People who talk to an assistant at their desk want something to look at while they speak. This is a small ball-shaped desk robot for voice chat, home control and telling the time. Its one round eye is a picture that looks up at a seated person. It listens, answers aloud and joins the home's Wi-Fi. It also runs for a while off its lead, so it can be carried to another room.

It has a talk key that one finger can press without holding the robot, and a switch that stays off in shipping. Whatever touches the desk must be replaceable by hand, without tools. The robot is used indoors and needs no water rating.

The buyer moulds plastic accessories and fits small circuit boards. Its toolroom can keep only simple tools running, and final assembly is by hand. This is a middle-priced product, so cost matters in every piece, but the face must look clean, with no joint across it.

| Item | Target or limit |
|---|---|
| Yearly volume | 30,000 |
| Size | at most 60 mm in any direction |
| Mass, ready to use | at most 60 g |
| Picture | round, 1.28 inch |
| User's eyes | about 350 mm above the desk, 550 mm away |
| Supply | USB-C, 5 V, 1 A source; rated 3.5 W in use |
| Running time off the lead | 2.5 h of mixed talking and waiting |
| USB-C plug housing | 12.35 x 6.5 mm |
| Memory card | microSD, 15 x 11 x 1 mm |
| Hand leaning on the top | 100 N |
| Push on the picture | 30 N |
| Push on the charging socket | 50 N |
| Push on the talk key | 30 N |
| Standing | upright on a 10 degree slope, and with a charging lead plugged in |
| Moulding tools | at most one side action each |

**Design reasoning**

**What the desk asks for**

The face centre will sit about 35 mm above the desk, so the line to the user's eyes rises by atan((350 − 35)/550), or 30 degrees. I lean the face back by that angle and fix it there. The eye moves only on the screen, so there are no motors.

Four pushes set the structure: 100 N on the crown, 30 N on the picture, 50 N on the charging socket and 30 N on the talk key. The low mass makes standing the harder problem, because a charging lead can tip a light ball.

**How small the ball can be**

The main board lies parallel behind the panel. The tightest points are the corners of the panel's own tab, √(20.3² + 5.5² + 12²) = 24.2 mm from the ball's centre. A 53 mm ball with 2 mm walls has an inner radius of 24.5 mm, which clears them. A 60 mm ball would be easier to pack, but it has 28% more skin and uses up the whole size limit.

The cell measures 32 x 20 x 8.5 mm and sits in a tray close behind the main board. The other place for it is against the back wall. Its centre would then lie about 8.6 mm further back, which moves the robot's centre of mass back by 9.4 × 8.6/48 = 1.7 mm. That takes about a twelfth of the resistance to tipping backward, so the tray wins.

The USB-C and card sockets must face level out of the back, while the main board leans and sits well forward. A separate level port board carries them, at the price of a 14-way flat cable.

**Where to split a ball with a leaning face**

A level seam at the widest height would cut across the face, which spans from 10 mm below the centre to 25 mm above it. A seam parallel to the face would make the face easy to mould, but the level ports would then lie 30 degrees off the rear tool's draw.

I split the ball on the upright great circle. The rounding round the face ends 0.6 mm ahead of this seam, so no joint crosses the face. The recess and window must now release from a tool that pulls level, so their flanks flare by 32 degrees, 2 more than the lean. The front shell needs no slide. The rear shell needs one pin from above, for the talk key's hole.

A 1.5 mm lip locates the halves and two screws close them. All eight screws in the robot are thread-forming, 1.7 x 6.

**A face that takes a thumb**

From the front, the stack is ring, lens, tape, the shell's ledge and then the panel. The smoked acrylic lens is 1.95 mm thick and bears on the ledge through its flange. For a central 30 N on a simply supported disc of 17 mm radius, with E = 3,000 MPa, the sag is 0.049 × 30 × 17²/2,110 = 0.2 mm. There is 1.0 mm of air behind it, so the push doesn't reach the panel. A 1 mm disc would sag 1.5 mm and touch.

A foam ring squeezed from 1 to 0.7 mm presses the panel against the back of the ledge. The carrier behind it holds panel, main board and cell as one unit, which two screws fix to the front shell.

**Standing up to a charging lead**

Three feet always touch the desk; four can rock. The front foot stands 9.5 mm ahead of the axis and the outer two 19 mm behind it, 26.4 mm apart. At that spread, a plain round base would let the outer feet stand only about 2.3 mm behind the axis, so two lobes carry them further back.

Lobes that end under the ball's curve would take the feet only 10.5 mm back. The ball would then resist about 5.5 N mm, with the socket's mouth 8.5 mm behind the tipping edge, and 5.5/8.5 = 0.65 N hanging there would tip it. At 19 mm the tipping edge lies under the mouth, and the model has no ballast. The price is looks: the lobes stand out from under the ball's curve, and the tips of the feet's pegs show above them.

I estimate the centre of mass at 25.8 mm up and 1 mm behind the axis. The backward lever is 19 + 2.05 − 1 = 20.05 mm, so the ball resists 0.47 N × 20.05 = 9.4 N mm. The talk key pushes straight down 8.5 mm behind the axis, which is between the feet, so a straight press can't tip the robot. One slanted sideways by over atan(9.6/53) = 10 degrees can; trials must show if the feet need a wider stance.

The feet are TPE. Each has a barbed peg that passes through a tapered socket and is meant to pull out by hand.

**Base, ports and key under load**

The base has a tongue all round, caught in a groove of both shells. The 100 N load passes from the shells' 1 mm lip into this tongue, and near the outer feet from the rear shell into the two lobes. The ball's skin crosses each lobe 4 mm ahead of its foot's centre. Even with all 100 N on the outer feet, a lobe of 5.8 x 3.1 mm sees about 50 × 4/9.3 = 22 MPa there.

The port board stands on two 7.4 mm posts. Under 50 N, free posts would see about 25 × 7.4/6.3 = 29 MPa. The speaker seat's wall braces them to within 2 mm of the board, which brings this down to 25 × 2/5.3 = 9 MPa. The same board carries the power switch, a slide switch whose lever ends about level with the skin in a fingertip scoop.

The talk key's flange lands on its small board after 0.6 mm, before the switch's travel is used up. Rails in the rear shell carry that board. Under a central push each rail wall takes 15 N at a lever of up to 1.9 mm, about 29 MPa with the direct pull. Off centre, one wall can take nearly all 30 N, about 58 MPa, and ABS yields near 40. The walls must grow from 1 to about 1.5 mm, which isn't in the model yet.

**Keeping sound and radio apart**

The speaker is a sealed 1 W box that fires down through five slots, with 5.1 mm between the base's crown and the desk. Its back wave stays out of the air round the microphone, which sits in a silicone boot in the upper back. The aerial is a film on the back wall, 12 mm from the cell, instead of one printed on the module, which would lie between panel and cell.

**Making it at 30,000 a year**

This volume pays for moulds. Shells, base, carrier, tray, ring and key cap are ABS. Apart from the key's hole they draw straight, with draft on the deep walls. Gates sit on sunk flats or in a dimple where a stub would spoil a fit. Tapes, foams and films are die-cut, and the boot is compression moulded. Panel, radio module, cell, speaker, microphone, switches and connectors are bought.

**Order of assembly and service**

1. Tape the lens into the front shell and cement the ring over it.
2. Join carrier, main board and tray with two screws, then add cushion and panel and latch the panel's flex.
3. Put this unit in from behind and drive two screws.
4. Stake the speaker into the base, screw the port board on, slide the base in and push its flat cable into the main board.
5. Fit microphone, key and aerial to the rear shell. The aerial's lead is already plugged in, from before the tray went on. Slack in the leads lets the shell lie aside while the others are plugged in, the cell last.
6. Close the ball with two screws and press in the feet.

To open it again, pull out the two outer feet first, since their barbs stand just behind the rear shell's skin and block its way back. Two screws then give access to the cell's plug. To change the cell, the base comes out first and then the main unit.

**Check against the brief**

| Target | Verdict |
|---|---|
| Volume | the processes suit it; the hand assembly time has to be worked out |
| Size | met: 53 x 50 x 53.5 mm |
| Mass | met by estimate: 48 g |
| Picture and view | met: 1.28 inch, leaning 30 degrees |
| Rated 3.5 W | to be tested. All peaks at once, with charging, come to 2.5 + 1.5 + 1.0 = 5 W, which leaves the source no margin, so charging must pause at loud peaks |
| 2.5 h | to be tested. 3.7 V × 0.45 Ah allows 0.67 W on average; the actual draw, with converter losses, has to be summed |
| Plug and card | bay met: it is 16.4 mm wide and open below. Plug under card not shown: the latched card stands out 2 mm, and the plug passes under it with only 0.35 mm to spare, before tolerances of board, solder and plug are added up |
| 100 N on the top | to be tested, on the long lobes too. A hand right on the crown puts 100 × 19/28.5 = 67 N on the front foot; it will squash visibly, and needs a wider tip or harder TPE if it stays flattened |
| 30 N on the picture | met with the ball held: 0.2 mm sag in 1.0 mm of air. Unheld, about 9.4/12.9 = 0.7 N on the picture tips it backward; the buyer must say if an unheld push counts |
| 50 N on the socket | posts hold by calculation, 9 MPa against about 40 for ABS; solder joints to be tested |
| 30 N on the key | missed off centre: about 58 MPa in one rail wall, which must be thicker. To be tested for a central push, at about 29 MPa |
| 10 degree slope | met by estimate: atan(6.5/25.8) = 14 degrees in the weakest direction |
| Charging lead | to be tested, on stiff leads too: 0.5 N at the plug's tail tips it |
| Feet replaced by hand | to be tested: estimated pull 8 to 19 N |
| Switch stays off in shipping | to be tested: only its detent holds it |
| One side action | met: only the rear shell has one |
| Cost | not costed |

The lead is the weak spot. The tipping edge lies under the socket's mouth, but the lead still pulls behind that edge: at the tail of a plug that stands out an assumed 20 mm, 9.4/20 = 0.5 N tips the ball, and a stiff lead adds its own twist. If usual leads tip it, the feet must move further back or ballast go into the base's front, where the mass limit leaves 12 g. The panel is kept upright only by its tab, so the picture may sit slightly askew, by an estimated 0.8 degrees and 1.7 at worst. If that shows on samples, the tab's 0.15 mm play must shrink.

design.py (build123d, millimetres) builds the pieces and their assembly, and ends with product, the parts list, where each made piece names the folder of its shop programs. Its other words: bodies: what moves as one, the first standing still; joins: how the copies of a body hold; joints: a tree, each at 0 in the pose drawn; stops: copies that meet at the end of a range; followers: pushed along until they touch; cables: drawn only; order: each copy with the way it comes from, and how far; show: about six seconds of the product at work; yearly: how many are made in a year; spec: the ratings, loads, sizes and flows of such a product. Part 1 of 2:

FILE: design.py
"""Ball-shaped desktop voice robot with a round 1.28 inch eye display."""

import functools
import math

from build123d import *


# Ball. The shells and the base have their origin at its centre.
BALL_R = 26.5
CENTRE_Z = 27  # over the desk
UNDER = 20.5  # rim of the flattened underside, below the centre
DOME = 1.4  # crown of the underside
UNDER_EDGE = 0.5
LEAN = 30  # the face looks up by this angle
FACE = 15  # flat face, ahead of the centre
FACE_EDGE = 2.5
WALL = 2
INNER_R = BALL_R - WALL
DRAFT, RIB_DRAFT = 1, 0.6
PLAY = 0.1  # a side, between moulded pieces
LEAD_IN = 0.3
GATE_ROOM = 0.5  # a gate on a face that fits is sunk by this, for its stub

# The ball parts on its upright great circle, so that both halves leave a plain core
LIP_H, LIP_T = 1.5, 0.9  # locating lip
LIP_R = INNER_R + PLAY + LIP_T
LIP_END = -14  # the lip stops above the base

# Thread-forming screws 1.7 x 6 and their bosses
SCREW_D, SCREW_L, SCREW_HEAD_D, SCREW_HEAD_H = 1.7, 6, 3.2, 1.4
PILOT_D, CLEAR_D, BOSS_D, WELL_D = 1.3, 2, 3.8, 3.7
TIP_ROOM = 0.6
SHELL_SCREWS = [(-21.3, -3.5), (21.3, -3.5)]  # x, z
BOSS_MEET, WELL_FLOOR = LIP_H + PLAY, 1.5
RIB_T, BOSS_WALL = 1.2, 1

# Face. Ring, lens and tape lie in front of the shell's ledge, the panel behind it.
RING_D, VIEW_D = 40.4, 32.4
RING_T, RING_LAND, RING_CHAMFER = 1, 0.3, 0.2
RING_GATE_R, DIMPLE_D, DIMPLE_H = (RING_D + VIEW_D) / 4, 2.2, 0.4  # the pin gate breaks off in a dimple in the ring's back
LENS_T, LENS_PLAY, LENS_FLANGE_D, LENS_FLANGE_T = 1.95, 0.2, 38.2, 1
TAPE_D, TAPE_W, TAPE_T = 37.6, 2.4, 0.1  # it keeps clear of the recess's flank
FLARE = LEAN + 2  # the recess and the window open out by more than the lean, so the shell draws without a slide
RECESS_R, WINDOW_R, LEDGE_T = RING_D / 2 + 2 * PLAY, 16.7, 0.9
PANEL_D, PANEL_L, PANEL_T, GLASS_T = 35.6, 38.1, 1.5, 0.8  # outline of the 1.28 inch panel
TAB_ROOT, TAB_ROOT_Y, TAB_TIP = 22, -14, 11  # the panel's driver tab
TAB_Y = PANEL_D / 2 - PANEL_L
PANEL_PLAY = 0.15
LEDGE_FRONT = FACE - RING_T - LENS_FLANGE_T - TAPE_T  # levels along the face's axis, from the ball's centre
LEDGE_BACK = LEDGE_FRONT - LEDGE_T
PANEL_BACK = LEDGE_BACK - PANEL_T

# Carrier and cushion behind the panel. The carrier bears panel, main board and cell, and is screwed to the front shell
CUSHION_D, CUSHION_W, CUSHION_T, CUSHION_GAP = 35, 3, 1, 0.7
CARRIER_T, POCKET_WALL, FLAT_X, CHEEK_END = 1.2, 1, 17.9, 19.2
CARRIER_FLOOR = PANEL_BACK - CUSHION_GAP
POCKET_R = PANEL_D / 2 + PANEL_PLAY
STAND_H, STAND_GAP = 2, 12
CARRIER_SCREWS = [(-20.1, 9), (20.1, 9)]  # x, z
WING_Y, WING_T, WING_Z, WING_ROOT, WING_SLOT = -3.5, 1.4, (5.7, 12), -8, 2.7
SPIGOT_D, SPIGOT_H, SHOULDER_D = 3.2, 0.6, 4.4  # two hollow spigots locate board and tray

# Main board, in its own frame: z points to the back, y up along the face
MAIN_D, MAIN_T, MAIN_HALF_W, MAIN_Y, EAR_W = 45.4, 1, 17.6, (-19, 18.8), 5.4
MAIN_FRONT = CARRIER_FLOOR - CARRIER_T - STAND_H
MAIN_SCREWS = [(-20, -0.5), (20, -0.5)]
MODULE_AT, MODULE_W, MODULE_L, MODULE_H, MODULE_T = (0, 2.65), 18, 19.2, 3.2, 0.8  # ESP32-S3-WROOM-1U
COAX_AT, COAX_D, COAX_H, COAX_MATED_H, COAX_CAP_D, COAX_TAIL = (6, 7.14), 2, 1.25, 2.4, 2.8, 3.4  # its U.FL socket
ROW_Y = 16.2  # the sockets that are plugged inside the ball stand in a row above the tray
LINK_AT, CELL_SOCKET_AT, HEAD_SOCKET_AT, PANEL_SOCKET_AT = (0, ROW_Y), (-9.2, ROW_Y), (9.2, ROW_Y), (0, -15)
PANEL_WAYS, LINK_WAYS, FLEX_PITCH, FLEX_T = 12, 14, 0.5, 0.3
FLEX_DEPTH, FLEX_H, FLEX_CHEEK = 3.2, 1, 1  # Hirose FH34, 0.5 mm pitch
UPRIGHT_SOCKET, UPRIGHT_FLOOR = (9.4, 2.6, 4), 1.2  # top entry, 0.5 mm pitch
WIRE_PITCH, WIRE_SOCKET_W, WIRE_SOCKET_H, MATED_H, PLUG_GRIP = 1, 2.9, 4.25, 6.3, 0.04  # JST SH, top entry

# Cell and its tray, in the main board's frame. The tray opens toward the board and shuts the cell in
CELL_L, CELL_W, CELL_T, CELL_BOARD, CELL_Y, CELL_PLAY, CELL_SWELL = 32, 20, 8.5, 4, 0.5, 0.5, 0.9
PAD_SIZE, PAD_T, GUARD_SIZE, GUARD_T, PAD_CORNER = (22, 14), 0.5, (22, 20), 0.2, 2
CELL_Z = MODULE_H + GUARD_T + CELL_SWELL
TRAY_T, TRAY_CORNER, TRAY_DRAFT, TRAY_WINDOW, LEAD_NOTCH = 1.1, 2.5, 0.5, (30.6, 3.6), (3.6, 9.6)
TRAY_DEPTH = CELL_Z + CELL_T + PAD_T
LUG_W, LUG_T = 5.2, 2

# Feet
FEET = [(0, -9.5), (-13.2, 19), (13.2, 19)]  # the outer two put the tipping edge under the mouth of the USB-C socket
FOOT_D, FOOT_TOP_D, FOOT_EDGE, TIP_D, TIP_FLAT_D, TIP_H = 7, 6.7, 0.9, 5, 4.1, 0.7
FOOT_H = CENTRE_Z - UNDER
MOUTH_D, SOCKET_D, BARB_D, BARB_L, NOSE_D = 3.6, 2.9, 3.5, 1.8, 2.3  # the peg clears its tapered socket, so only the thin barb rubs on the way in

# Base plate, caught by a tongue in a groove of both shells; two lobes carry the outer feet
BASE_R, BASE_RIM, BASE_TOP, LOBE_R = 16.3, 1.2, -19.4, 2.9
TONGUE_Z, TONGUE_H, TONGUE_L, TONGUE_SLOPE, GROOVE_LIP, KEY_W = -18.7, 1.3, 1, 0.2, 1, 2
RIM_TOP = TONGUE_Z + TONGUE_H
PEG_L = UNDER + RIM_TOP + BARB_L
SPEAKER_SIZE, SPEAKER_H, SPEAKER_CORNER, SPEAKER_RIM, CONE_SIZE = (20, 14), 4.5, 1, 1.8, (14.6, 10)
MESH_T, GASKET_T, GASKET_GAP = 0.2, 1, 0.7
SPEAKER_Z = BASE_TOP + MESH_T + GASKET_GAP
SEAT_L, SEAT_W = (size + 4 * PLAY for size in SPEAKER_SIZE)
SEAT_WALL, SEAT_TOP, SEAT_NOTCH = 1.2, SPEAKER_Z + SPEAKER_H, 4.6
STAKE_Y, STAKE_W, STAKE_REACH, STAKE_T = 4.2, 3, 1, 0.8
SLOTS, SLOT_L, SLOT_W, SLOT_PITCH = 5, 9.6, 1.6, 3.2

# Port board, level and low behind the cell, and the openings in the back
PORT_TOP, PORT_T, PORT_R, PORT_HALF_W, PORT_FRONT, PORT_BACK = -10.4, 1.6, 20.8, 18, 5.8, 19.8
PORT_UNDER = PORT_TOP - PORT_T
PORT_SCREWS, POST_PILOT = [(-9.4, 9.4), (9.4, 9.4)], 6.5
PORT_LINK_Y, SPEAKER_SOCKET_AT, LEDGE_X, LEDGE_Y, LEDGE_H = 7.7, (-11.4, 13.6), 6.3, 17.8, 2
BAY_W, BAY_H, BAY_Z, BAY_Y, BAY_T, BAY_CORNER, BAY_FLARE = 16.4, 12, -12.4, 21, 1, 1.6, 15  # clears a 12.35 x 6.5 USB-C plug, and is open below for a finger
USB_W, USB_H, USB_L, USB_SKIN = 8.94, 3.26, 7.35, 0.3  # USB-C receptacle
USB_LEGS = [(x, y) for x in (-4.32, 4.32) for y in (-3.1, 1.08)]
USB_PEGS, USB_PEG_D = [(-2.89, -2.6), (2.89, -2.6)], 0.65
USB_OPENING = (9.4, 3.7)
CARD_SOCKET, CARD_PITCH, CARD_GRIP = (14, 14.5, 1.8), 1.1, 13  # microSD, 15 x 11 x 1: it stands out by 2 when latched, and by 5.5 when ejected
CARD_Y = BAY_Y - CARD_SOCKET[1] / 2
SLIDER_ANGLE, LEVER_H = 42, 2.2  # the slider stands to one side of the bay
SWITCH_R, SWITCH_BODY, LEVER, SWITCH_TRAVEL = 18.8, (8.6, 4.5, 4.4), (2, 4, 1.5), 2
SWITCH_PINS, SWITCH_LEGS, PIN_HOLE_D, LEG_HOLE_D = (-2, 0, 2), (-4.1, 4.1), 0.9, 1.5
LEVER_Z, LEVER_TIP, LEVER_PLAY = PORT_TOP + LEVER_H, SWITCH_R + SWITCH_BODY[1] / 2 + LEVER[1], 0.5
SCOOP, SCOOP_R, SCOOP_FLARE = (8.4, 4), 25.4, 50

# Talk button, just behind the crown: it pushes straight down, between the feet
BUTTON_Y, CAP_SEAT, CAP_D, CAP_L, CAP_PLAY, CAP_FREE = 8.5, 22.4, 5, 3.5, 0.15, 0.2
FLANGE_D, FLANGE_T, CAP_TUNNEL = 6.6, 0.9, 2.9
TACT_BODY, TACT_H, PLUNGER_D, TACT_TRAVEL = (2.5, 3, 1.2), 1.8, 1.5, 0.5  # it clicks at 0.25, and its rubber plunger gives as much again
CAP_TRAVEL = CAP_FREE + TACT_TRAVEL - PLAY  # then the flange lands on the board
KEY_BOARD, KEY_BOARD_T, KEY_PAD_PITCH = (9.6, 6.4), 1, 2.6
KEY_BOARD_TOP = CAP_SEAT - FLANGE_T - CAP_TRAVEL
RAIL_FRONT, RAIL_GAP = 4.8, FLANGE_D + 4 * PLAY

# Microphone in the upper back, and the aerial under it, 12 or more from cell and panel
MIC_D, MIC_H, MIC_Z, MIC_FLOOR, MIC_PORT_D, MIC_PITCH = 4, 1.5, 12.5, 20.2, 1.2, 1.7
BOOT_D, BOOT_L, BOOT_NOSE, BOOT_HOLE_D, BOOT_GRIP = 6, 3, 1, 1.6, 0.3
AERIAL_SIZE, AERIAL_T, AERIAL_Z = (15.4, 6.4), 0.2, 1.5

UP = (Align.CENTER, Align.CENTER, Align.MIN)
DOWN = (Align.CENTER, Align.CENTER, Align.MAX)
GAZE = Vector(0, -math.cos(math.radians(LEAN)), math.sin(math.radians(LEAN)))
FACE_PLANE = Plane((0, 0, 0), x_dir=(1, 0, 0), z_dir=GAZE)
MAIN_PLANE = Plane(GAZE * (MAIN_FRONT - MAIN_T), x_dir=(-1, 0, 0), z_dir=-GAZE)  # the board's back
BACK_PLANE = Plane((0, 0, 0), x_dir=(-1, 0, 0), z_dir=(0, 1, 0))  # the seam, seen from behind
SLIDER_PLANE = Plane(Pos(0, 0, LEVER_Z) * Rot(0, 0, -SLIDER_ANGLE) * BACK_PLANE.location)  # z runs outward along the lever
SCOOP_PLANE = Plane(Rot(0, 0, -SLIDER_ANGLE) * Rot(math.degrees(math.asin(LEVER_Z / SCOOP_R)), 0, 0) * BACK_PLANE.offset(SCOOP_R).location)
IN_CARRIER = FACE_PLANE.offset(CARRIER_FLOOR).location.inverse()  # the ball's centre and axes, in the carrier's frame
SWITCH_PLACE, USB_PLACE = Rot(0, 0, -SLIDER_ANGLE) * Pos(0, SWITCH_R, 0), Pos(0, BAY_Y - USB_L / 2, 0)  # on the port board


def sphere(radius):
    with BuildPart() as solid:
        Sphere(radius, rotation=(90, 0, 0))
    return solid.part


def turned(*profile):
    """A solid of revolution about z, from (radius, z) corners."""
    with BuildPart() as solid:
        with BuildSketch(Plane.XZ):
            Polygon(*profile, align=None)
        revolve(axis=Axis.Z)
    return solid.part


def pilot(depth):
    """Blind hole for a thread-forming screw, from z = 0 down, with a lead-in."""
    return turned((0, 0), (0, -depth), (PILOT_D / 2 - 0.05, -depth), (PILOT_D / 2, -0.2), (PILOT_D / 2 + 0.2, 0))


def tab_outline(play):
    with BuildSketch() as tab:
        Polygon((-TAB_ROOT / 2, TAB_ROOT_Y), (-TAB_TIP / 2, TAB_Y), (TAB_TIP / 2, TAB_Y), (TAB_ROOT / 2, TAB_ROOT_Y), align=None)
        if play:
            offset(amount=play, kind=Kind.INTERSECTION)
    return tab.sketch


@functools.cache
def ball():
    """The outer skin that both shells are cut from."""
    with BuildPart() as skin:
        add(sphere(BALL_R))
        split(bisect_by=FACE_PLANE.offset(FACE), keep=Keep.BOTTOM)
        fillet(skin.faces().filter_by(GeomType.PLANE).edges(), FACE_EDGE)
        split(bisect_by=Plane.XY.offset(-UNDER))
        fillet(skin.faces().filter_by(Plane.XY).edges(), UNDER_EDGE)
    return skin.part


@functools.cache
def room():
    """The hollow of the ball, with the base's opening and groove."""
    bore, low, high = BASE_R + PLAY, TONGUE_Z - 2 * PLAY, RIM_TOP
    shelf = high + GROOVE_LIP
    with BuildPart() as hollow:
        add(sphere(INNER_R))
        add(turned((0, -BALL_R), (BALL_R, -BALL_R), (BALL_R, shelf + 2), (bore, shelf), (0, shelf)), mode=Mode.SUBTRACT)
        add(turned((0, -BALL_R), (bore, -BALL_R), (bore, low), (bore + TONGUE_L, low + TONGUE_SLOPE), (bore + TONGUE_L, high - TONGUE_SLOPE),
                   (bore, high), (bore, shelf), (0, shelf)))
    return hollow.part


def recess_radius(level):
    return RECESS_R - (FACE - level) * math.tan(math.radians(FLARE))


def face_opening():
    """Recess for ring and lens, and the window through the ledge."""
    mouth = WINDOW_R + LEDGE_T / 2 * math.tan(math.radians(FLARE))
    return turned((0, LEDGE_BACK), (mouth, LEDGE_BACK), (WINDOW_R, LEDGE_BACK + LEDGE_T / 2), (mouth, LEDGE_FRONT), (recess_radius(LEDGE_FRONT), LEDGE_FRONT),
                  (recess_radius(FACE + 1), FACE + 1), (0, FACE + 1))


def front_fittings():
    with BuildPart() as fittings:
        for seat, places in ((BOSS_MEET, SHELL_SCREWS), (WING_Y, CARRIER_SCREWS)):  # screw bosses, tied to the wall
            for x, z in places:
                with BuildSketch(BACK_PLANE.offset(seat)) as boss:
                    with Locations((x, z)):
                        Circle(BOSS_D / 2)
                extrude(boss.sketch, amount=-BALL_R, taper=-RIB_DRAFT)
                with BuildSketch(BACK_PLANE.offset(min(seat, 0))) as web:
                    with Locations((x + math.copysign(3, x), z)):
                        Rectangle(6, RIB_T)
                extrude(web.sketch, amount=-BALL_R / 2, taper=-RIB_DRAFT)
        split(bisect_by=FACE_PLANE.offset(LEDGE_BACK + LEAD_IN), keep=Keep.BOTTOM)
        with Locations((0, -BASE_R - 2 * PLAY - TONGUE_L, TONGUE_Z + TONGUE_H / 2)):  # key for the base
            Box(KEY_W, 2 * TONGUE_L, TONGUE_H + 0.8)
        add(sphere(BALL_R - 0.6), mode=Mode.INTERSECT)
    return fittings.part


def make_front_shell():
    with BuildPart() as hollow:
        add(room())
        split(bisect_by=FACE_PLANE.offset(LEDGE_BACK), keep=Keep.BOTTOM)
    with BuildPart() as lip:
        with Locations(BACK_PLANE):
            add(turned((LIP_R - LIP_T, 0), (LIP_R, 0), (LIP_R, LIP_H - LEAD_IN), (LIP_R - 0.2, LIP_H), (LIP_R - LIP_T, LIP_H)))
        split(bisect_by=Plane.XY.offset(LIP_END))
    with BuildPart() as shell:
        add(ball())
        add(hollow.part, mode=Mode.SUBTRACT)
        split(bisect_by=BACK_PLANE, keep=Keep.BOTTOM)
        add(lip.part)
        add(front_fittings())
        with Locations(FACE_PLANE):
            add(face_opening(), mode=Mode.SUBTRACT)
        with Locations(BACK_PLANE.offset(BOSS_MEET)), Locations(*SHELL_SCREWS):
            add(pilot(SCREW_L - WELL_FLOOR + TIP_ROOM), mode=Mode.SUBTRACT)
        with Locations(BACK_PLANE.offset(WING_Y)), Locations(*CARRIER_SCREWS):
            add(pilot(SCREW_L - WING_T + TIP_ROOM), mode=Mode.SUBTRACT)
    return shell.part


def lobe_outline(play):
    """The base's two lobes. They widen toward the front, so the rear shell slides over them."""
    x, y = FEET[-1]
    with BuildSketch() as lobes:
        with Locations((x, y)):
            Circle(LOBE_R + play)
        Polygon((x - LOBE_R - play, 0), (BASE_R + play, 0), (x + LOBE_R + play, y), (x - LOBE_R - play, y), align=None)
        mirror(about=Plane.YZ)
    return lobes.sketch


def lobe_notches():
    """Room for the lobes, which bear on the shell's shelf and run out under its skin. The barbs of their feet stand outside the ball."""
    inner_x = FEET[-1][0] - LOBE_R - PLAY
    skin_y = math.sqrt(BALL_R**2 - RIM_TOP**2 - inner_x**2)  # the skin crosses the lobes' tops no further back than this
    roof = Plane.XY.offset(RIM_TOP + skin_y * math.tan(math.radians(RIB_DRAFT))).rotated((-RIB_DRAFT, 0, 0))
    with BuildPart() as notches:
        with BuildSketch(roof):
            add(lobe_outline(PLAY))
        extrude(amount=-BALL_R / 4)
    return notches.part


def button_rails():
    """Seat for the cap's flange, and under it two rails for the key board."""
    with BuildPart() as rails:
        with BuildSketch(BACK_PLANE.offset(RAIL_FRONT)):
            with Locations((0, KEY_BOARD_TOP - KEY_BOARD_T - RIB_T)):
                Rectangle(KEY_BOARD[0] + 2 * (PLAY + BOSS_WALL), BALL_R / 2, align=(Align.CENTER, Align.MIN))
        extrude(amount=BALL_R / 2, taper=-RIB_DRAFT)
        with BuildSketch(BACK_PLANE.offset(RAIL_FRONT)):
            with Locations((0, CAP_SEAT)):
                Rectangle(RAIL_GAP, BALL_R / 2, align=(Align.CENTER, Align.MAX))
        extrude(amount=BALL_R / 2, taper=RIB_DRAFT, mode=Mode.SUBTRACT)
    return rails.part


def button_ways():
    """Room for the flange and the plunger, and the key board's grooves with their lead-in."""
    width, depth = KEY_BOARD
    low, flange_end, board_end = KEY_BOARD_TOP - KEY_BOARD_T, BUTTON_Y + RAIL_GAP / 2, BUTTON_Y + depth / 2
    with BuildPart() as ways:
        with BuildSketch(BACK_PLANE.offset(flange_end)):
            with Locations((0, CAP_SEAT)):
                Rectangle(RAIL_GAP, CAP_SEAT - low - KEY_BOARD_T / 2, align=(Align.CENTER, Align.MAX))
        extrude(amount=RAIL_FRONT - flange_end, taper=-RIB_DRAFT)
        with BuildSketch(BACK_PLANE.offset(BUTTON_Y)):
            with Locations((0, KEY_BOARD_TOP)):
                Rectangle(PLUNGER_D + 4 * PLAY, TACT_H + 2 * PLAY, align=(Align.CENTER, Align.MIN))
        extrude(amount=RAIL_FRONT - BUTTON_Y, taper=-RIB_DRAFT)
        for level, taper in ((board_end, RIB_DRAFT), (RAIL_FRONT + 2 * LEAD_IN, 30)):
            with BuildSketch(BACK_PLANE.offset(level)):
                with Locations((0, low)):
                    Rectangle(width + 2 * PLAY, KEY_BOARD_T + PLAY, align=(Align.CENTER, Align.MIN))
            extrude(amount=RAIL_FRONT - level, taper=-taper)
    return ways.part


def bay(level, margin):
    with BuildPart() as flared:
        with BuildSketch(BACK_PLANE.offset(level)):
            with Locations((0, BAY_Z)):
                RectangleRounded(BAY_W + 2 * margin, BAY_H + 2 * margin, BAY_CORNER + margin)
        extrude(amount=BALL_R - level, taper=-BAY_FLARE)
    return flared.part


def rear_fittings():
    with BuildPart() as fittings:
        for x, z in SHELL_SCREWS:  # deep screw wells, joined fully to the wall
            with BuildSketch(BACK_PLANE.offset(BOSS_MEET)) as boss:
                with Locations((x + math.copysign(3, x), z)):
                    SlotCenterToCenter(6, WELL_D + 2 * BOSS_WALL)
            extrude(boss.sketch, amount=BALL_R * 0.7, taper=-DRAFT)
        with BuildSketch(BACK_PLANE.offset(MIC_FLOOR - BOOT_L)) as socket:
            with Locations((0, MIC_Z)):
                Circle(BOOT_D / 2 + BOSS_WALL)
        extrude(socket.sketch, amount=8, taper=-DRAFT)
        add(bay(BAY_Y - BAY_T, BAY_T))  # wall behind the port bay
        top = PORT_UNDER - 2 * PLAY
        for x in (-LEDGE_X, LEDGE_X):  # ledges with a ramp catch the port board's edge when a plug is levered down
            with BuildSketch(Plane.YZ.offset(x)) as ledge:
                Polygon((LEDGE_Y, top - LEDGE_H), (BAY_Y, top - LEDGE_H - 0.1), (BAY_Y, top), (LEDGE_Y + 0.8, top), (LEDGE_Y, top - 0.5), align=None)
            extrude(ledge.sketch, amount=RIB_T / 2, both=True)
        add(button_rails())
        add(sphere(BALL_R - 0.6), mode=Mode.INTERSECT)
    return fittings.part


def rear_openings():
    """All that opens straight to the back: port bay, USB-C and card sockets, microphone port, screw wells."""
    width, _, height = CARD_SOCKET
    with BuildPart() as openings:
        add(bay(BAY_Y, 0))
        with BuildSketch(BACK_PLANE.offset(BAY_Y)) as ports:
            with Locations((0, PORT_UNDER - USB_H / 2)):
                RectangleRounded(*USB_OPENING, 1.4)
            with Locations((0, PORT_TOP + height / 2)):
                RectangleRounded(width + 4 * PLAY, height + 4 * PLAY, 0.3)
        extrude(ports.sketch, amount=-BAY_T - 2.5)
        with Locations(BACK_PLANE.offset(MIC_FLOOR)), Locations((0, MIC_Z)):
            Cone(MIC_PORT_D / 2, MIC_PORT_D / 2 + 0.1, 6, align=UP)
        with Locations(BACK_PLANE.offset(BOSS_MEET)), Locations(*SHELL_SCREWS):
            add(turned((0, 0), (CLEAR_D / 2, 0), (CLEAR_D / 2 + PLAY, WELL_FLOOR), (WELL_D / 2, WELL_FLOOR), (WELL_D / 2 + 0.3, 20), (0, 20)))
    return openings.part


def button_hole(length):
    with BuildPart() as hole:
        with Locations((0, BUTTON_Y, CAP_SEAT)):
            Cone(CAP_D / 2 + CAP_PLAY, CAP_D / 2 + CAP_PLAY + length * math.tan(math.radians(DRAFT)), length, align=UP)
    return hole.part


def slider_scoop():
    with BuildPart() as scoop:
        with BuildSketch(SCOOP_PLANE):
            RectangleRounded(*SCOOP, 1.5)
        extrude(amount=1.5, taper=-SCOOP_FLARE)
    return scoop.part


def slider_slot():
    """Its off end runs the way the shell closes, so the shell goes on wherever the lever stands."""
    half, turn = (LEVER[0] + SWITCH_TRAVEL) / 2, Rot(0, 0, -SLIDER_ANGLE)
    inner, outer = ((turn * Pos(-half - LEVER_PLAY, r)).position for r in (SWITCH_R, LEVER_TIP))
    off = (turn * Pos(half, LEVER_TIP)).position + Vector(LEVER_PLAY, 0)
    front = (turn * Pos(half, SWITCH_R)).position.Y
    with BuildPart() as slot:
        with BuildSketch(Plane.XY.offset(LEVER_Z)):
            Polygon((inner.X, inner.Y), (off.X + (off.Y - front) * math.tan(math.radians(DRAFT)), front), (off.X, off.Y), (outer.X, outer.Y), align=None)
        extrude(amount=LEVER[2] / 2 + LEVER_PLAY, both=True)
        split(bisect_by=SCOOP_PLANE, keep=Keep.BOTTOM)
    return slot.part


def make_rear_shell():
    with BuildPart() as rebate:
        with Locations(BACK_PLANE):
            Cylinder(LIP_R + PLAY, BOSS_MEET, align=UP)
        split(bisect_by=Plane.XY.offset(LIP_END - 0.2))
    with BuildPart() as shell:
        add(ball())
        add(room(), mode=Mode.SUBTRACT)
        split(bisect_by=BACK_PLANE)
        add(rebate.part, mode=Mode.SUBTRACT)
        add(rear_fittings())
        for opening in (rear_openings(), lobe_notches(), button_ways(), button_hole(BALL_R - CAP_SEAT), slider_scoop(), slider_slot()):
            add(opening, mode=Mode.SUBTRACT)
        with Locations(BACK_PLANE.offset(MIC_FLOOR)), Locations((0, MIC_Z)):
            bore = (BOOT_D - BOOT_GRIP) / 2
            add(turned((0, 0), (0, -BOOT_L), (bore + LEAD_IN, -BOOT_L), (bore, LEAD_IN - BOOT_L), (bore, 0)), mode=Mode.SUBTRACT)
    return shell.part


def seat_lugs(reach, height):
    with BuildPart() as lugs:
        with Locations(*[(SEAT_L / 2 + SEAT_WALL, y, SEAT_TOP) for y in (-STAKE_Y, STAKE_Y)]):
            Box(SEAT_WALL + reach, STAKE_W, height, align=(Align.MAX, Align.CENTER, Align.MIN))
        mirror(about=Plane.YZ)
    return lugs.part


def base_moulding():
    """The base without the lugs that are staked over the speaker's ends."""
    low, inner, bottom = TONGUE_Z, BASE_R - BASE_RIM, -UNDER - DOME
    with BuildPart() as seat:  # for the speaker; its walls brace the posts against the push on a plug
        with BuildSketch(Plane.XY.offset(SEAT_TOP)):
            RectangleRounded(SEAT_L + 2 * SEAT_WALL, SEAT_W + 2 * SEAT_WALL, SPEAKER_CORNER + SEAT_WALL)
        extrude(amount=BASE_TOP - SEAT_TOP, taper=-RIB_DRAFT)
        with Locations((0, -SEAT_W / 2, RIM_TOP), (-SEAT_L / 2, 0, RIM_TOP)):  # notches for the front foot's barb and the speaker's leads
            Cylinder(SEAT_NOTCH / 2, SPEAKER_H, align=UP, mode=Mode.SUBTRACT)
    with BuildPart() as lobes:
        with BuildSketch(Plane.XY.offset(-UNDER)):
            add(lobe_outline(0))
            Circle(BASE_R - BASE_RIM / 2, mode=Mode.SUBTRACT)
        extrude(amount=UNDER + RIM_TOP)
    with BuildPart() as base:
        with BuildSketch(Plane.XZ):
            with BuildLine():
                TangentArc((0, bottom), (BASE_R, -UNDER), tangent=(1, 0))
                Polyline((BASE_R, -UNDER), (BASE_R, low), (BASE_R + TONGUE_L, low + TONGUE_SLOPE), (BASE_R + TONGUE_L, RIM_TOP - TONGUE_SLOPE),
                         (BASE_R, RIM_TOP), (inner, RIM_TOP), (inner, BASE_TOP), (0, BASE_TOP), (0, bottom))
            make_face()
        revolve(axis=Axis.Z)
        add([seat.part, lobes.part])
        with Locations(*[(x, y, BASE_TOP) for x, y in FEET]):  # sockets for the feet
            Cone(MOUTH_D / 2 + BOSS_WALL, SOCKET_D / 2 + BOSS_WALL, RIM_TOP - BASE_TOP, align=UP)
        with Locations(*[(x, y, BASE_TOP) for x, y in PORT_SCREWS]):  # posts for the port board
            Cone(BOSS_D / 2 + 0.1, BOSS_D / 2, PORT_UNDER - BASE_TOP, align=UP)
        with Locations(*[(x, y, PORT_UNDER) for x, y in PORT_SCREWS]):
            add(pilot(POST_PILOT), mode=Mode.SUBTRACT)
        with BuildSketch(Plane.XY.offset(SEAT_TOP)):
            RectangleRounded(SEAT_L, SEAT_W, SPEAKER_CORNER)
        extrude(amount=BASE_TOP - SEAT_TOP, taper=RIB_DRAFT, mode=Mode.SUBTRACT)
        with Locations(*FEET):  # a flat seat for each foot, and the hole that its barb snaps through
            add(turned((0, bottom), (FOOT_D / 2 + PLAY, bottom), (FOOT_D / 2, -UNDER), (MOUTH_D / 2, -UNDER), (SOCKET_D / 2, RIM_TOP), (0, RIM_TOP)), mode=Mode.SUBTRACT)
        with BuildSketch(Plane.XY.offset(BASE_TOP)):  # sound slots
            with GridLocations(SLOT_PITCH, 1, SLOTS, 1):
                SlotOverall(SLOT_L, SLOT_W, rotation=90)
        extrude(amount=bottom - BASE_TOP - 1, mode=Mode.SUBTRACT)
        with Locations((0, -BASE_R - PLAY - TONGUE_L, low)):  # notch for the front shell's key
            Box(KEY_W + 2 * PLAY, 2 * TONGUE_L, TONGUE_H, align=UP, mode=Mode.SUBTRACT)
        with Locations((BASE_R + TONGUE_L, 0, low)):  # flat for the gate
            Box(2 * GATE_ROOM, BASE_R, TONGUE_H, align=UP, mode=Mode.SUBTRACT)
    return base.part


def make_base():
    with BuildPart() as base:
        add([base_moulding(), seat_lugs(STAKE_REACH, STAKE_T)])
    return base.part


def make_foot():
    top = FOOT_H + PEG_L
    neck = top - BARB_L + 2 * PLAY
    with BuildPart() as foot:
        with BuildSketch(Plane.XZ) as profile:
            Polygon((0, 0), (TIP_FLAT_D / 2, 0), (TIP_D / 2, TIP_H), (FOOT_D / 2, TIP_H + 0.2), (FOOT_D / 2, FOOT_H / 2), (FOOT_TOP_D / 2, FOOT_H), (MOUTH_D / 2 - PLAY, FOOT_H),
                    (SOCKET_D / 2 - PLAY, neck), (BARB_D / 2, neck + 0.1), (NOSE_D / 2 + PLAY, neck + 0.6), (NOSE_D / 2, top), (0, top), align=None)
            fillet(profile.vertices().group_by(Axis.X)[-1].sort_by(Axis.Y)[0], FOOT_EDGE)
        revolve(axis=Axis.Z)
    return foot.part


def make_face_ring():
    """Its edge is bevelled to lie in the shell's recess."""
    bore, heel = VIEW_D / 2 + LENS_PLAY, RING_D / 2 - (RING_T - RING_LAND) * math.tan(math.radians(FLARE))
    with BuildPart() as ring:
        add(turned((bore + RING_CHAMFER, 0), (heel, 0), (RING_D / 2, RING_T - RING_LAND), (RING_D / 2, RING_T), (bore, RING_T), (bore, RING_CHAMFER)))
        with Locations((RING_GATE_R, 0)):
            Cone(DIMPLE_D / 2, DIMPLE_D / 2 - DIMPLE_H, DIMPLE_H, align=UP, mode=Mode.SUBTRACT)
    return ring.part


def flat_ring(outside, width, thickness):
    with BuildPart() as ring:
        with BuildSketch():
            Circle(outside / 2)
            Circle(outside / 2 - width, mode=Mode.SUBTRACT)
        extrude(amount=thickness)
    return ring.part


def make_lens_tape():
    return flat_ring(TAPE_D, TAPE_W, TAPE_T)


def make_cushion():
    return flat_ring(CUSHION_D, CUSHION_W, CUSHION_T)


def make_speaker_gasket():
    with BuildPart() as gasket:
        with BuildSketch():
            RectangleRounded(*SPEAKER_SIZE, SPEAKER_CORNER)
            RectangleRounded(*(size - 2 * SPEAKER_RIM for size in SPEAKER_SIZE), SPEAKER_CORNER, mode=Mode.SUBTRACT)
        extrude(amount=GASKET_T)
    return gasket.part


def make_speaker_mesh():
    with BuildPart() as mesh:
        with BuildSketch():
            RectangleRounded(*SPEAKER_SIZE, SPEAKER_CORNER)
        extrude(amount=MESH_T)
    return mesh.part


def flat_pad(size, thickness):
    with BuildPart() as pad:
        with BuildSketch():
            RectangleRounded(*size, PAD_CORNER)
        extrude(amount=thickness)
    return pad.part


def make_cell_pad():
    return flat_pad(PAD_SIZE, PAD_T)


def make_cell_guard():
    """It keeps the pouch off the metal edges of the radio module and its plug."""
    return flat_pad(GUARD_SIZE, GUARD_T)


def make_lens():
    """Its flange bears on the shell's ledge, so no push on the face reaches the panel."""
    with BuildPart() as lens:
        with BuildSketch():
            Circle(LENS_FLANGE_D / 2)
            with Locations((LENS_FLANGE_D / 2, 0)):  # flat for the gate
                Rectangle(2 * GATE_ROOM, LENS_FLANGE_D, mode=Mode.SUBTRACT)
        extrude(amount=LENS_FLANGE_T, taper=DRAFT)
        with BuildSketch(Plane.XY.offset(LENS_T)):
            Circle(VIEW_D / 2)
        extrude(amount=LENS_FLANGE_T - LENS_T, taper=-DRAFT)
    return lens.part


def wing_section():
    """y, z corners about the ball's centre: the plate that lies on the shell's boss, and the rib under it."""
    low, high = WING_Z
    return [(WING_ROOT, low), (WING_Y + WING_T, low), (WING_Y + WING_T, high), (WING_Y, high), (WING_Y, low + RIB_T), (WING_ROOT, low + RIB_T)]


def make_carrier():
    """z = 0 is the floor that the cushion lies on."""
    wall_r, top, board = POCKET_R + POCKET_WALL, CUSHION_GAP + PANEL_T - PLAY, -CARRIER_T - STAND_H
    with BuildPart() as stands:  # a rim that stiffens the floor; the main board lies on it
        with BuildSketch(Plane.XY.offset(-CARRIER_T)):
            Circle(wall_r - RIB_T)
            Rectangle(2 * (FLAT_X - RIB_T), 2 * wall_r, mode=Mode.INTERSECT)
            Rectangle(STAND_GAP, 2 * wall_r + 2)
        extrude(amount=-STAND_H)
    with BuildPart() as outliers:
        with BuildSketch(Plane.YZ.offset(FLAT_X)):  # wings for the shell's screws
            Polygon(*wing_section(), align=None)
        extrude(amount=BALL_R - FLAT_X)
        mirror(about=Plane.YZ)
        with BuildSketch(FACE_PLANE.offset(CARRIER_FLOOR - CARRIER_T)):  # four ribs centre it in the bowl
            with PolarLocations(wall_r - POCKET_WALL / 2, 4, 45):
                Rectangle(BALL_R / 4, RIB_T, align=(Align.MIN, Align.CENTER))
        extrude(amount=CARRIER_T + top - LEAD_IN)
        add(sphere(INNER_R - PLAY), mode=Mode.INTERSECT)
    with BuildPart() as pocket:  # it follows the flanks of the panel's tab
        add(turned((0, 0), (POCKET_R, 0), (POCKET_R, top - LEAD_IN), (POCKET_R + LEAD_IN, top), (0, top)))
        extrude(tab_outline(PANEL_PLAY), amount=top)
        with BuildSketch(Plane.XY.offset(top)):
            add(tab_outline(PANEL_PLAY + LEAD_IN))
        extrude(amount=-LEAD_IN, taper=45)
    with BuildPart() as carrier:
        add(turned((0, board), (wall_r, board), (wall_r, top), (0, top)))
        with BuildSketch(Plane.XY.offset(-CARRIER_T)):  # cheeks beside the tab; they end short of its flex
            add(tab_outline(PANEL_PLAY + POCKET_WALL))
            Rectangle(2 * BALL_R, 2 * CHEEK_END, mode=Mode.INTERSECT)
        extrude(amount=CARRIER_T + top)
        add(pocket.part, mode=Mode.SUBTRACT)
        with BuildSketch(Plane.XY.offset(-CARRIER_T)):  # the rim runs on straight beside the wings, and ties them along their length
            Rectangle(2 * FLAT_X, (IN_CARRIER * Pos(0, WING_Y, WING_Z[1])).position.Y, align=(Align.CENTER, Align.MIN))
        extrude(amount=-STAND_H)
        add(stands.part, mode=Mode.SUBTRACT)
        Box(2 * FLAT_X, 2 * BALL_R, 10, mode=Mode.INTERSECT)
        with BuildSketch():  # the pocket's wall is open at the flats
            Rectangle(2 * BALL_R, 18)
        extrude(amount=top, mode=Mode.SUBTRACT)
        with Locations(IN_CARRIER):
            add(outliers.part)
        with BuildSketch():  # bosses for the main board
            with Locations(*MAIN_SCREWS):
                Circle(SHOULDER_D / 2)
            with Locations(*[(x - math.copysign(SHOULDER_D / 4, x), y) for x, y in MAIN_SCREWS]):
                Rectangle(SHOULDER_D / 2 + 2 * PLAY, SHOULDER_D - 1)
        extrude(amount=board)
        with Locations(*[(x, y, board) for x, y in MAIN_SCREWS]):
            tip = -MAIN_T - SPIGOT_H
            add(turned((0, 0), (0, tip), (SPIGOT_D / 2 - LEAD_IN, tip), (SPIGOT_D / 2, tip + LEAD_IN), (SPIGOT_D / 2, 0)))
            add(turned((0, tip), (PILOT_D / 2 + 0.2, tip), (PILOT_D / 2, tip + 0.2), (PILOT_D / 2 - 0.05, -board), (0, -board)), mode=Mode.SUBTRACT)
        with BuildSketch():  # oblong, since the screws run askew to the draw
            with Locations(*[(x, (IN_CARRIER * Pos(x, WING_Y + WING_T / 2, z)).position.Y) for x, z in CARRIER_SCREWS]):
                SlotOverall(WING_SLOT, CLEAR_D, rotation=90)
        extrude(amount=2 * board, mode=Mode.SUBTRACT)
    return carrier.part


def tray_form(wall):
    """The cell's bay, grown by a wall."""
    with BuildPart() as form:
        with BuildSketch(Plane.XY.offset(TRAY_DEPTH + wall)):
            with Locations((0, CELL_Y)):
                Rectangle(CELL_L + 2 * (CELL_PLAY + wall), CELL_W + 2 * (CELL_PLAY + wall))
        extrude(amount=-TRAY_DEPTH - wall, taper=-TRAY_DRAFT)
        fillet(form.edges().filter_by(Axis.X).group_by(Axis.Z)[-1], TRAY_CORNER + wall)
    return form.part


def tray_windows():
    window_l, window_h = TRAY_WINDOW
    with BuildPart() as windows:
        with BuildSketch():  # the long sides clear the module and let its heat out
            Rectangle(window_l, 2 * CELL_W)
        extrude(amount=window_h, taper=DRAFT)
        with BuildSketch():  # notch for the cell's leads
            with Locations(((LEAD_NOTCH[0] - window_l) / 2, CELL_Y + CELL_W / 2)):
                Rectangle(LEAD_NOTCH[0], 4 * TRAY_T)
        extrude(amount=LEAD_NOTCH[1], taper=DRAFT)
    return windows.part


def make_cell_tray():
    """z = 0 is the back of the main board. The end walls stand on it, right over the carrier's rim."""
    with BuildPart() as tray:
        add(tray_form(TRAY_T))
        with BuildSketch():
            with Locations((0, MAIN_SCREWS[0][1])):
                SlotCenterToCenter(2 * MAIN_SCREWS[1][0], LUG_W)
        extrude(amount=LUG_T)
        add([tray_form(0), tray_windows()], mode=Mode.SUBTRACT)
        with Locations(*MAIN_SCREWS):
            seat, depth = (SPIGOT_D + PLAY) / 2, SPIGOT_H + 2 * PLAY
            add(turned((0, 0), (seat, 0), (seat, depth), (CLEAR_D / 2, depth), (CLEAR_D / 2, LUG_T), (0, LUG_T)), mode=Mode.SUBTRACT)
    return tray.part


def make_button_cap():
    """z = 0 is the flange's face that bears on the shell. The switch slides into the tunnel, whose roof presses it."""
    with BuildPart() as cap:
        Cylinder(FLANGE_D / 2, FLANGE_T, align=DOWN)
        with Locations((FLANGE_D / 2, 0)):  # flat for the gate
            Box(2 * GATE_ROOM, FLANGE_D, FLANGE_T, align=DOWN, mode=Mode.SUBTRACT)
        Cone(CAP_D / 2, CAP_D / 2 - 0.04, CAP_L, align=UP)
        fillet(cap.edges().sort_by(Axis.Z)[-1], 1)
        with Locations((0, 0, -FLANGE_T)):
            Box(CAP_TUNNEL, FLANGE_D, TACT_H + CAP_FREE - CAP_TRAVEL, align=UP, mode=Mode.SUBTRACT)
    return cap.part


def make_mic_boot():
    """z = 0 is the nose that seals on the shell."""
    bore = (MIC_D - BOOT_GRIP) / 2
    return turned((BOOT_HOLE_D / 2, 0), (BOOT_HOLE_D / 2, -BOOT_NOSE), (bore, -BOOT_NOSE), (bore, -BOOT_L), (BOOT_D / 2, -BOOT_L), (BOOT_D / 2, -LEAD_IN), (BOOT_D / 2 - LEAD_IN, 0))


def main_outline():
    with BuildSketch() as rim:
        Circle(MAIN_D / 2)
        Rectangle(2 * BALL_R, 2 * EAR_W)
    with BuildSketch() as outline:
        with Locations((0, sum(MAIN_Y) / 2)):
            Rectangle(2 * MAIN_HALF_W, MAIN_Y[1] - MAIN_Y[0])
        with Locations((0, MAIN_SCREWS[0][1])):
            SlotCenterToCenter(2 * MAIN_SCREWS[1][0], EAR_W)
        fillet([v for v in outline.vertices() if abs(abs(v.X) - MAIN_HALF_W) < 0.01 and abs(v.Y) < EAR_W], 0.6)
        add(rim.sketch, mode=Mode.INTERSECT)
    return outline.sketch


def make_main_board():
    with BuildPart() as board:
        extrude(main_outline(), amount=MAIN_T)
        with Locations(*MAIN_SCREWS):
            Hole((SPIGOT_D + PLAY) / 2)
    return board.part


def port_outline():
    with BuildSketch() as outline:
        Circle(PORT_R)
        with Locations((0, (PORT_FRONT + PORT_BACK) / 2)):
            RectangleRounded(2 * PORT_HALF_W, PORT_BACK - PORT_FRONT, 2, mode=Mode.INTERSECT)
    return outline.sketch


def make_port_board():
    with BuildPart() as board:
        extrude(port_outline(), amount=PORT_T)
        with Locations(*PORT_SCREWS):
            Hole(CLEAR_D / 2)
        with Locations(SWITCH_PLACE):
            with Locations(*[(x, 0) for x in SWITCH_PINS]):
                Hole(PIN_HOLE_D / 2, 2 * PORT_T)
            with Locations(*[(x, 0) for x in SWITCH_LEGS]):
                Hole(LEG_HOLE_D / 2, 2 * PORT_T)
        with Locations(USB_PLACE), Locations(*USB_PEGS):
            Hole(USB_PEG_D / 2, 2 * PORT_T)
        with BuildSketch():
            with Locations(USB_PLACE), Locations(*USB_LEGS):
                SlotOverall(1.4, 0.6, rotation=90)
        extrude(amount=PORT_T, mode=Mode.SUBTRACT)
    return board.part


def key_outline():
    with BuildSketch() as outline:
        RectangleRounded(*KEY_BOARD, 0.5)
    return outline.sketch


def make_key_board():
    with BuildPart() as board:
        extrude(key_outline(), amount=KEY_BOARD_T)
    return board.part


# Bought parts


def panel_layer(z, thickness):
    with BuildPart() as layer:
        with BuildSketch(Plane.XY.offset(z)):
            Circle(PANEL_D / 2)
            add(tab_outline(0))
        extrude(amount=thickness)
    return layer.part


def make_panel_glass():
    return panel_layer(PANEL_T - GLASS_T, GLASS_T)


def make_panel_backlight():
    return panel_layer(0, PANEL_T - GLASS_T)


def make_screw():
    return turned((0, -SCREW_L), (0.15, -SCREW_L), (SCREW_D / 2, 0.8 * SCREW_D - SCREW_L), (SCREW_D / 2, 0), (SCREW_HEAD_D / 2, 0), (SCREW_HEAD_D / 2, 0.8), (1.1, SCREW_HEAD_H), (0, SCREW_HEAD_H)) - cross_recess()


def cross_recess():
    with BuildPart() as recess:
        with BuildSketch(Plane.XY.offset(SCREW_HEAD_H)):
            Rectangle(1.7, 0.4)
            Rectangle(0.4, 1.7)
        extrude(amount=-0.8)
    return recess.part


def make_cell():
    with BuildPart() as cell:
        with Locations((CELL_BOARD / 2, 0)):
            Box(CELL_L - CELL_BOARD, CELL_W, CELL_T, align=UP)
        fillet(cell.edges().filter_by(Axis.X), 0.3 * CELL_T)
        chamfer(cell.faces().sort_by(Axis.X)[-1].edges(), 0.4)
    return cell.part


def make_cell_protection():
    with BuildPart() as taped:
        with Locations(((CELL_BOARD - CELL_L) / 2, 0, CELL_T / 2)):
            Box(CELL_BOARD, CELL_W - 2, 0.7 * CELL_T)
        fillet(taped.edges().filter_by(Axis.Y).group_by(Axis.X)[0], 1)
    return taped.part


def make_speaker_box():
    """z = 0 is the face that the sound leaves. The box is shut behind the diaphragm."""
    wall = 0.6
    with BuildPart() as box:
        with BuildSketch():
            RectangleRounded(*SPEAKER_SIZE, SPEAKER_CORNER)
        extrude(amount=SPEAKER_H)
        with BuildSketch():
            RectangleRounded(*CONE_SIZE, 2)
        extrude(amount=wall, mode=Mode.SUBTRACT)
        with BuildSketch(Plane.XY.offset(wall)):
            RectangleRounded(*(size - 2 * wall for size in CONE_SIZE), 2 - wall)
        extrude(amount=wall, mode=Mode.SUBTRACT)
        with Locations((0, 0, 2 * wall)):
            Box(*(size - 2 * wall for size in SPEAKER_SIZE), SPEAKER_H - 3 * wall, align=UP, mode=Mode.SUBTRACT)
        with Locations((0, 0, SPEAKER_H - wall)):  # the magnet in its yoke
            Box(11, 7, 2, align=DOWN)
    return box.part


def make_speaker_cone():
    with BuildPart() as cone:
        with BuildSketch(Plane.XY.offset(0.4)):
            RectangleRounded(*CONE_SIZE, 2)
        extrude(amount=0.2)
        with BuildSketch(Plane.XY.offset(0.4)):  # stiff middle plate
            RectangleRounded(11, 6.6, 1)
        extrude(amount=-0.15)
    return cone.part


def make_speaker_terminals():
    with BuildPart() as terminals:
        with BuildSketch(Plane.YZ.offset(-SPEAKER_SIZE[0] / 2)):
            with Locations((0, SPEAKER_H - 1.4)):
                Rectangle(3.6, 1.6)
        extrude(amount=-0.4)
    return terminals.part


def make_microphone():
    """z = 0 is the sound inlet; the solder pads lie below."""
    with BuildPart() as capsule:
        Cylinder(MIC_D / 2, MIC_H, align=DOWN)
        fillet(capsule.edges().filter_by(GeomType.CIRCLE), 0.2)
        Hole(0.25, 0.3)
        with Locations(*[(side * MIC_PITCH / 2, 0, -MIC_H) for side in (-1, 1)]):
            Cylinder(0.45, 0.2, align=DOWN)
    return capsule.part


def make_module_board():
    with BuildPart() as board:
        Box(MODULE_W, MODULE_L, MODULE_T, align=UP)
        with Locations((*COAX_AT, MODULE_T)):
            Cylinder(COAX_D / 2, COAX_H, align=UP)
    return board.part


def make_module_shield():
    with BuildPart() as shield:
        with BuildSketch(Plane.XY.offset(MODULE_T)):
            Rectangle(MODULE_W - 2.2, MODULE_L - 1.8)
            with Locations((COAX_AT[0] + 1, COAX_AT[1] + 1)):
                Rectangle(6, 6, mode=Mode.SUBTRACT)
        extrude(amount=MODULE_H - MODULE_T)
        fillet(shield.edges().group_by(Axis.Z)[-1], 0.3)
    return shield.part


def make_aerial():
    """A self-adhesive film, as it lies on the inside of the ball."""
    with BuildPart() as film:
        with BuildSketch(BACK_PLANE):
            with Locations((0, AERIAL_Z)):
                RectangleRounded(*AERIAL_SIZE, 0.5)
        extrude(amount=BALL_R)
        add(sphere(INNER_R), mode=Mode.INTERSECT)
        add(sphere(INNER_R - AERIAL_T), mode=Mode.SUBTRACT)
    return film.part


def make_aerial_plug():
    """z = 0 is the foot of its socket; the lead leaves along +x."""
    bore = (COAX_D - PLUG_GRIP) / 2
    with BuildPart() as plug:
        add(turned((bore, 0.35), (COAX_CAP_D / 2, 0.35), (COAX_CAP_D / 2, COAX_MATED_H), (0, COAX_MATED_H), (0, COAX_H), (bore, COAX_H)))
        with Locations((0, 0, COAX_MATED_H)):
            Box(COAX_TAIL, 1.4, COAX_MATED_H - COAX_H, align=(Align.MIN, Align.CENTER, Align.MAX))
    return plug.part


def flex_socket(ways):
    """The flex enters from -y."""
    with BuildPart() as socket:
        Box(ways * FLEX_PITCH + 2 * FLEX_CHEEK, FLEX_DEPTH, FLEX_H, align=UP)
        with Locations((0, -FLEX_DEPTH / 2, FLEX_H / 2)):
            Box((ways + 1) * FLEX_PITCH + 0.1, 3, FLEX_T + 0.1, mode=Mode.SUBTRACT)
        with Locations((0, FLEX_DEPTH / 2)), GridLocations(FLEX_PITCH, 1, ways, 1):
            Box(0.15, 0.8, 0.15, align=UP)
    return socket.part


def make_upright_socket():
    """The flex is pushed in from above."""
    with BuildPart() as socket:
        Box(*UPRIGHT_SOCKET, align=UP)
        with Locations((0, 0, UPRIGHT_FLOOR)):
            Box((LINK_WAYS + 1) * FLEX_PITCH + 0.1, FLEX_T + 0.1, UPRIGHT_SOCKET[2], align=UP, mode=Mode.SUBTRACT)
        chamfer(socket.faces().sort_by(Axis.Z)[-1].inner_wires()[0].edges(), LEAD_IN)
        with Locations((0, -UPRIGHT_SOCKET[1] / 2)), GridLocations(FLEX_PITCH, 1, LINK_WAYS, 1):
            Box(0.15, 1, 0.15, align=UP)
    return socket.part


def wire_socket(ways):
    with BuildPart() as socket:
        Box(ways * WIRE_PITCH + 2, WIRE_SOCKET_W, WIRE_SOCKET_H, align=UP)
        with Locations((0, 0.2, 1.3)):  # the mouth lies off the middle, so the plug fits one way only
            Box(ways * WIRE_PITCH + 1.1, 1.9, WIRE_SOCKET_H, align=UP, mode=Mode.SUBTRACT)
    return socket.part


def wire_plug(ways):
    with BuildPart() as plug:
        with Locations((0, 0.2, 1.3)):
            Box(ways * WIRE_PITCH + 1.1 + PLUG_GRIP, 1.9, MATED_H - 1.3, align=UP)
        with Locations((0, 0, MATED_H)):
            Box(ways * WIRE_PITCH + 3, 2.8, 1.4, align=DOWN)
            with GridLocations(WIRE_PITCH, 1, ways, 1):
                Box(0.8, 0.9, 1, align=DOWN, mode=Mode.SUBTRACT)
    return plug.part

def make_usb_socket():
    """The mouth points to +y."""
    with BuildPart() as socket:
        with BuildSketch(BACK_PLANE.offset(-USB_L / 2)):
            with Locations((0, USB_H / 2)):
                RectangleRounded(USB_W, USB_H, 1.3)
        extrude(amount=USB_L)
        with BuildSketch(BACK_PLANE.offset(USB_L / 2)):
            with Locations((0, USB_H / 2)):
                RectangleRounded(USB_W - 2 * USB_SKIN, 2.56, 1.1)
        extrude(amount=-6.2, mode=Mode.SUBTRACT)
        with Locations((0, 0, USB_H / 2)):  # tongue
            Box(6.69, USB_L - 2, 0.7)
        with Locations(*[(x, y, 0.3) for x, y in USB_LEGS]):  # short legs, which end inside the board
            Box(USB_SKIN, 0.8, 2.2)
    return socket.part


def make_card_socket():
    """The card enters from +y; a second push ejects it."""
    width, depth, height = CARD_SOCKET
    with BuildPart() as socket:
        Box(width, depth, height, align=UP)
        with Locations((0, depth / 2, height / 2)):
            Box(11.2, 2 * (CARD_GRIP + 1), 1.1, mode=Mode.SUBTRACT)
    return socket.part


def make_slide_switch_body():
    width, depth, height = SWITCH_BODY
    with BuildPart() as body:
        Box(width, depth, height, align=UP)
        with Locations((0, depth / 2, LEVER_H)):
            Box(LEVER[0] + SWITCH_TRAVEL, 2, LEVER[2] + 0.1, mode=Mode.SUBTRACT)
        with Locations(*[(x, 0) for x in SWITCH_PINS]):
            Box(0.6, 0.4, 3.2, align=DOWN)
        with Locations(*[(x, 0) for x in SWITCH_LEGS]):
            Box(0.3, 1.1, 3, align=DOWN)
    return body.part


def make_slide_switch_lever():
    """Drawn at the end where the robot is on."""
    with BuildPart() as lever:
        with Locations((-SWITCH_TRAVEL / 2, SWITCH_BODY[1] / 2 - 0.95, LEVER_H)):
            Box(LEVER[0], LEVER[1] + 0.95, LEVER[2], align=(Align.CENTER, Align.MIN, Align.CENTER))
    return lever.part


def make_tact_switch_body():
    with BuildPart() as body:
        Box(*TACT_BODY, align=UP)
        with Locations((0, 0, TACT_BODY[2])):
            Cylinder(PLUNGER_D / 2 + 0.05, LEAD_IN + TACT_TRAVEL, align=DOWN, mode=Mode.SUBTRACT)
        Box(1.4, TACT_BODY[1] + 1, 0.15, align=UP)
    return body.part


def make_tact_switch_plunger():
    with BuildPart() as plunger:
        with Locations((0, 0, TACT_H)):
            Cylinder(PLUNGER_D / 2, TACT_H - TACT_BODY[2] + LEAD_IN, align=DOWN)
    return plunger.part


# Places in the product
BALL = Pos(0, 0, CENTRE_Z)
BACK = BALL * BACK_PLANE.location
MAIN = BALL * MAIN_PLANE.location
PORT = BALL * Pos(0, 0, PORT_TOP)
UNDER_PORT = BALL * Pos(0, 0, PORT_UNDER) * Rot(0, 180, 0)
KEY = BALL * Pos(0, BUTTON_Y, KEY_BOARD_TOP)
CAP = BALL * Pos(0, BUTTON_Y, CAP_SEAT)
SPEAKER = BALL * Pos(0, 0, SPEAKER_Z)
MIC = BACK * Pos(0, MIC_Z, MIC_FLOOR)
CELL = MAIN * Pos(0, CELL_Y, CELL_Z)
COAX = MAIN * Pos(*MODULE_AT) * Pos(*COAX_AT, MODULE_T)
LINK_SOCKET = MAIN * Pos(*LINK_AT)
PANEL_SOCKET = MAIN * Pos(*PANEL_SOCKET_AT)
PORT_SOCKET = UNDER_PORT * Pos(0, PORT_LINK_Y)
CELL_SOCKET = MAIN * Pos(*CELL_SOCKET_AT)
HEAD_SOCKET = MAIN * Pos(*HEAD_SOCKET_AT)
SPEAKER_SOCKET = PORT * Pos(*SPEAKER_SOCKET_AT) * Rot(0, 0, 180)


def on_face(level):
    return BALL * FACE_PLANE.offset(level).location


if __name__ == "__main__":
    foot, screw = make_foot(), make_screw()
    assembly = Compound(children=[
        BALL * make_front_shell(),  # Front shell-1
        BALL * make_rear_shell(),  # Rear shell-1
        BALL * make_base(),  # Base plate-1
        *[Pos(x, y, 0) * foot for x, y in FEET],  # Foot
        on_face(FACE - RING_T) * make_face_ring(),  # Face ring-1
        on_face(LEDGE_FRONT) * make_lens_tape(),  # Lens tape-1
        on_face(LEDGE_FRONT + TAPE_T) * make_lens(),  # Lens-1
        on_face(PANEL_BACK) * make_panel_glass(),  # LCD glass-1
        on_face(PANEL_BACK) * make_panel_backlight(),  # LCD backlight-1
        on_face(CARRIER_FLOOR) * make_cushion(),  # Display cushion-1
        on_face(CARRIER_FLOOR) * make_carrier(),  # Carrier-1
        MAIN * Pos(0, 0, -MAIN_T) * make_main_board(),  # Main board-1
        MAIN * Pos(*MODULE_AT) * make_module_board(),  # Radio module-1
        MAIN * Pos(*MODULE_AT) * make_module_shield(),  # Radio module shield-1
        COAX * make_aerial_plug(),  # Aerial plug-1
        BALL * make_aerial(),  # Aerial-1
        PANEL_SOCKET * flex_socket(PANEL_WAYS),  # Flex socket-1
        LINK_SOCKET * make_upright_socket(),  # Upright link socket-1
        PORT_SOCKET * flex_socket(LINK_WAYS),  # Link socket-1
        CELL_SOCKET * wire_socket(3),  # Cell socket-1
        CELL_SOCKET * wire_plug(3),  # Cell plug-1
        HEAD_SOCKET * wire_socket(4),  # Head socket-1
        HEAD_SOCKET * wire_plug(4),  # Head plug-1
        SPEAKER_SOCKET * wire_socket(2),  # Audio socket-1
        SPEAKER_SOCKET * wire_plug(2),  # Audio plug-1
        MAIN * make_cell_tray(),  # Cell tray-1
        CELL * Pos(CELL_BOARD / 2, 0, CELL_T) * make_cell_pad(),  # Cell pad-1
        MAIN * Pos(0, CELL_Y, MODULE_H) * make_cell_guard(),  # Cell guard-1
        CELL * make_cell(),  # Cell-1
        CELL * make_cell_protection(),  # Cell protection-1
        BALL * Pos(0, 0, BASE_TOP) * make_speaker_mesh(),  # Speaker mesh-1
        BALL * Pos(0, 0, BASE_TOP + MESH_T) * make_speaker_gasket(),  # Speaker gasket-1
        SPEAKER * make_speaker_box(),  # Speaker box-1
        SPEAKER * make_speaker_cone(),  # Speaker cone-1
        SPEAKER * make_speaker_terminals(),  # Speaker terminals-1
        PORT * Pos(0, 0, -PORT_T) * make_port_board(),  # Port board-1
        UNDER_PORT * USB_PLACE * make_usb_socket(),  # USB-C socket-1
        PORT * Pos(0, CARD_Y) * make_card_socket(),  # Card socket-1
        PORT * SWITCH_PLACE * make_slide_switch_body(),  # Power switch body-1
        PORT * SWITCH_PLACE * make_slide_switch_lever(),  # Power switch lever-1
        KEY * Pos(0, 0, -KEY_BOARD_T) * make_key_board(),  # Key board-1
        KEY * make_tact_switch_body(),  # Talk switch body-1
        KEY * make_tact_switch_plunger(),  # Talk switch plunger-1
        CAP * make_button_cap(),  # Button cap-1
        MIC * make_mic_boot(),  # Microphone boot-1
        MIC * Pos(0, 0, -BOOT_NOSE) * make_microphone(),  # Microphone-1
        *[MAIN * Pos(x, y, LUG_T) * screw for x, y in MAIN_SCREWS],  # Screw
        *[PORT * Pos(x, y) * screw for x, y in PORT_SCREWS],  # Screw
        *[BACK * Pos(x, z, BOSS_MEET + WELL_FLOOR) * screw for x, z in SHELL_SCREWS],  # Screw
        *[BACK * Pos(x, z, WING_Y + WING_T) * screw for x, z in CARRIER_SCREWS],  # Screw
    ])


def spot(place, point, heading):
    """A cable's point and direction, given in the frame of a part."""
    at = (place * Pos(Vector(point))).position
    return ["body", list(at), list((place * Pos(Vector(point) + Vector(heading))).position - at)]


def across(k, ways, pitch):
    return (k - (ways - 1) / 2) * pitch
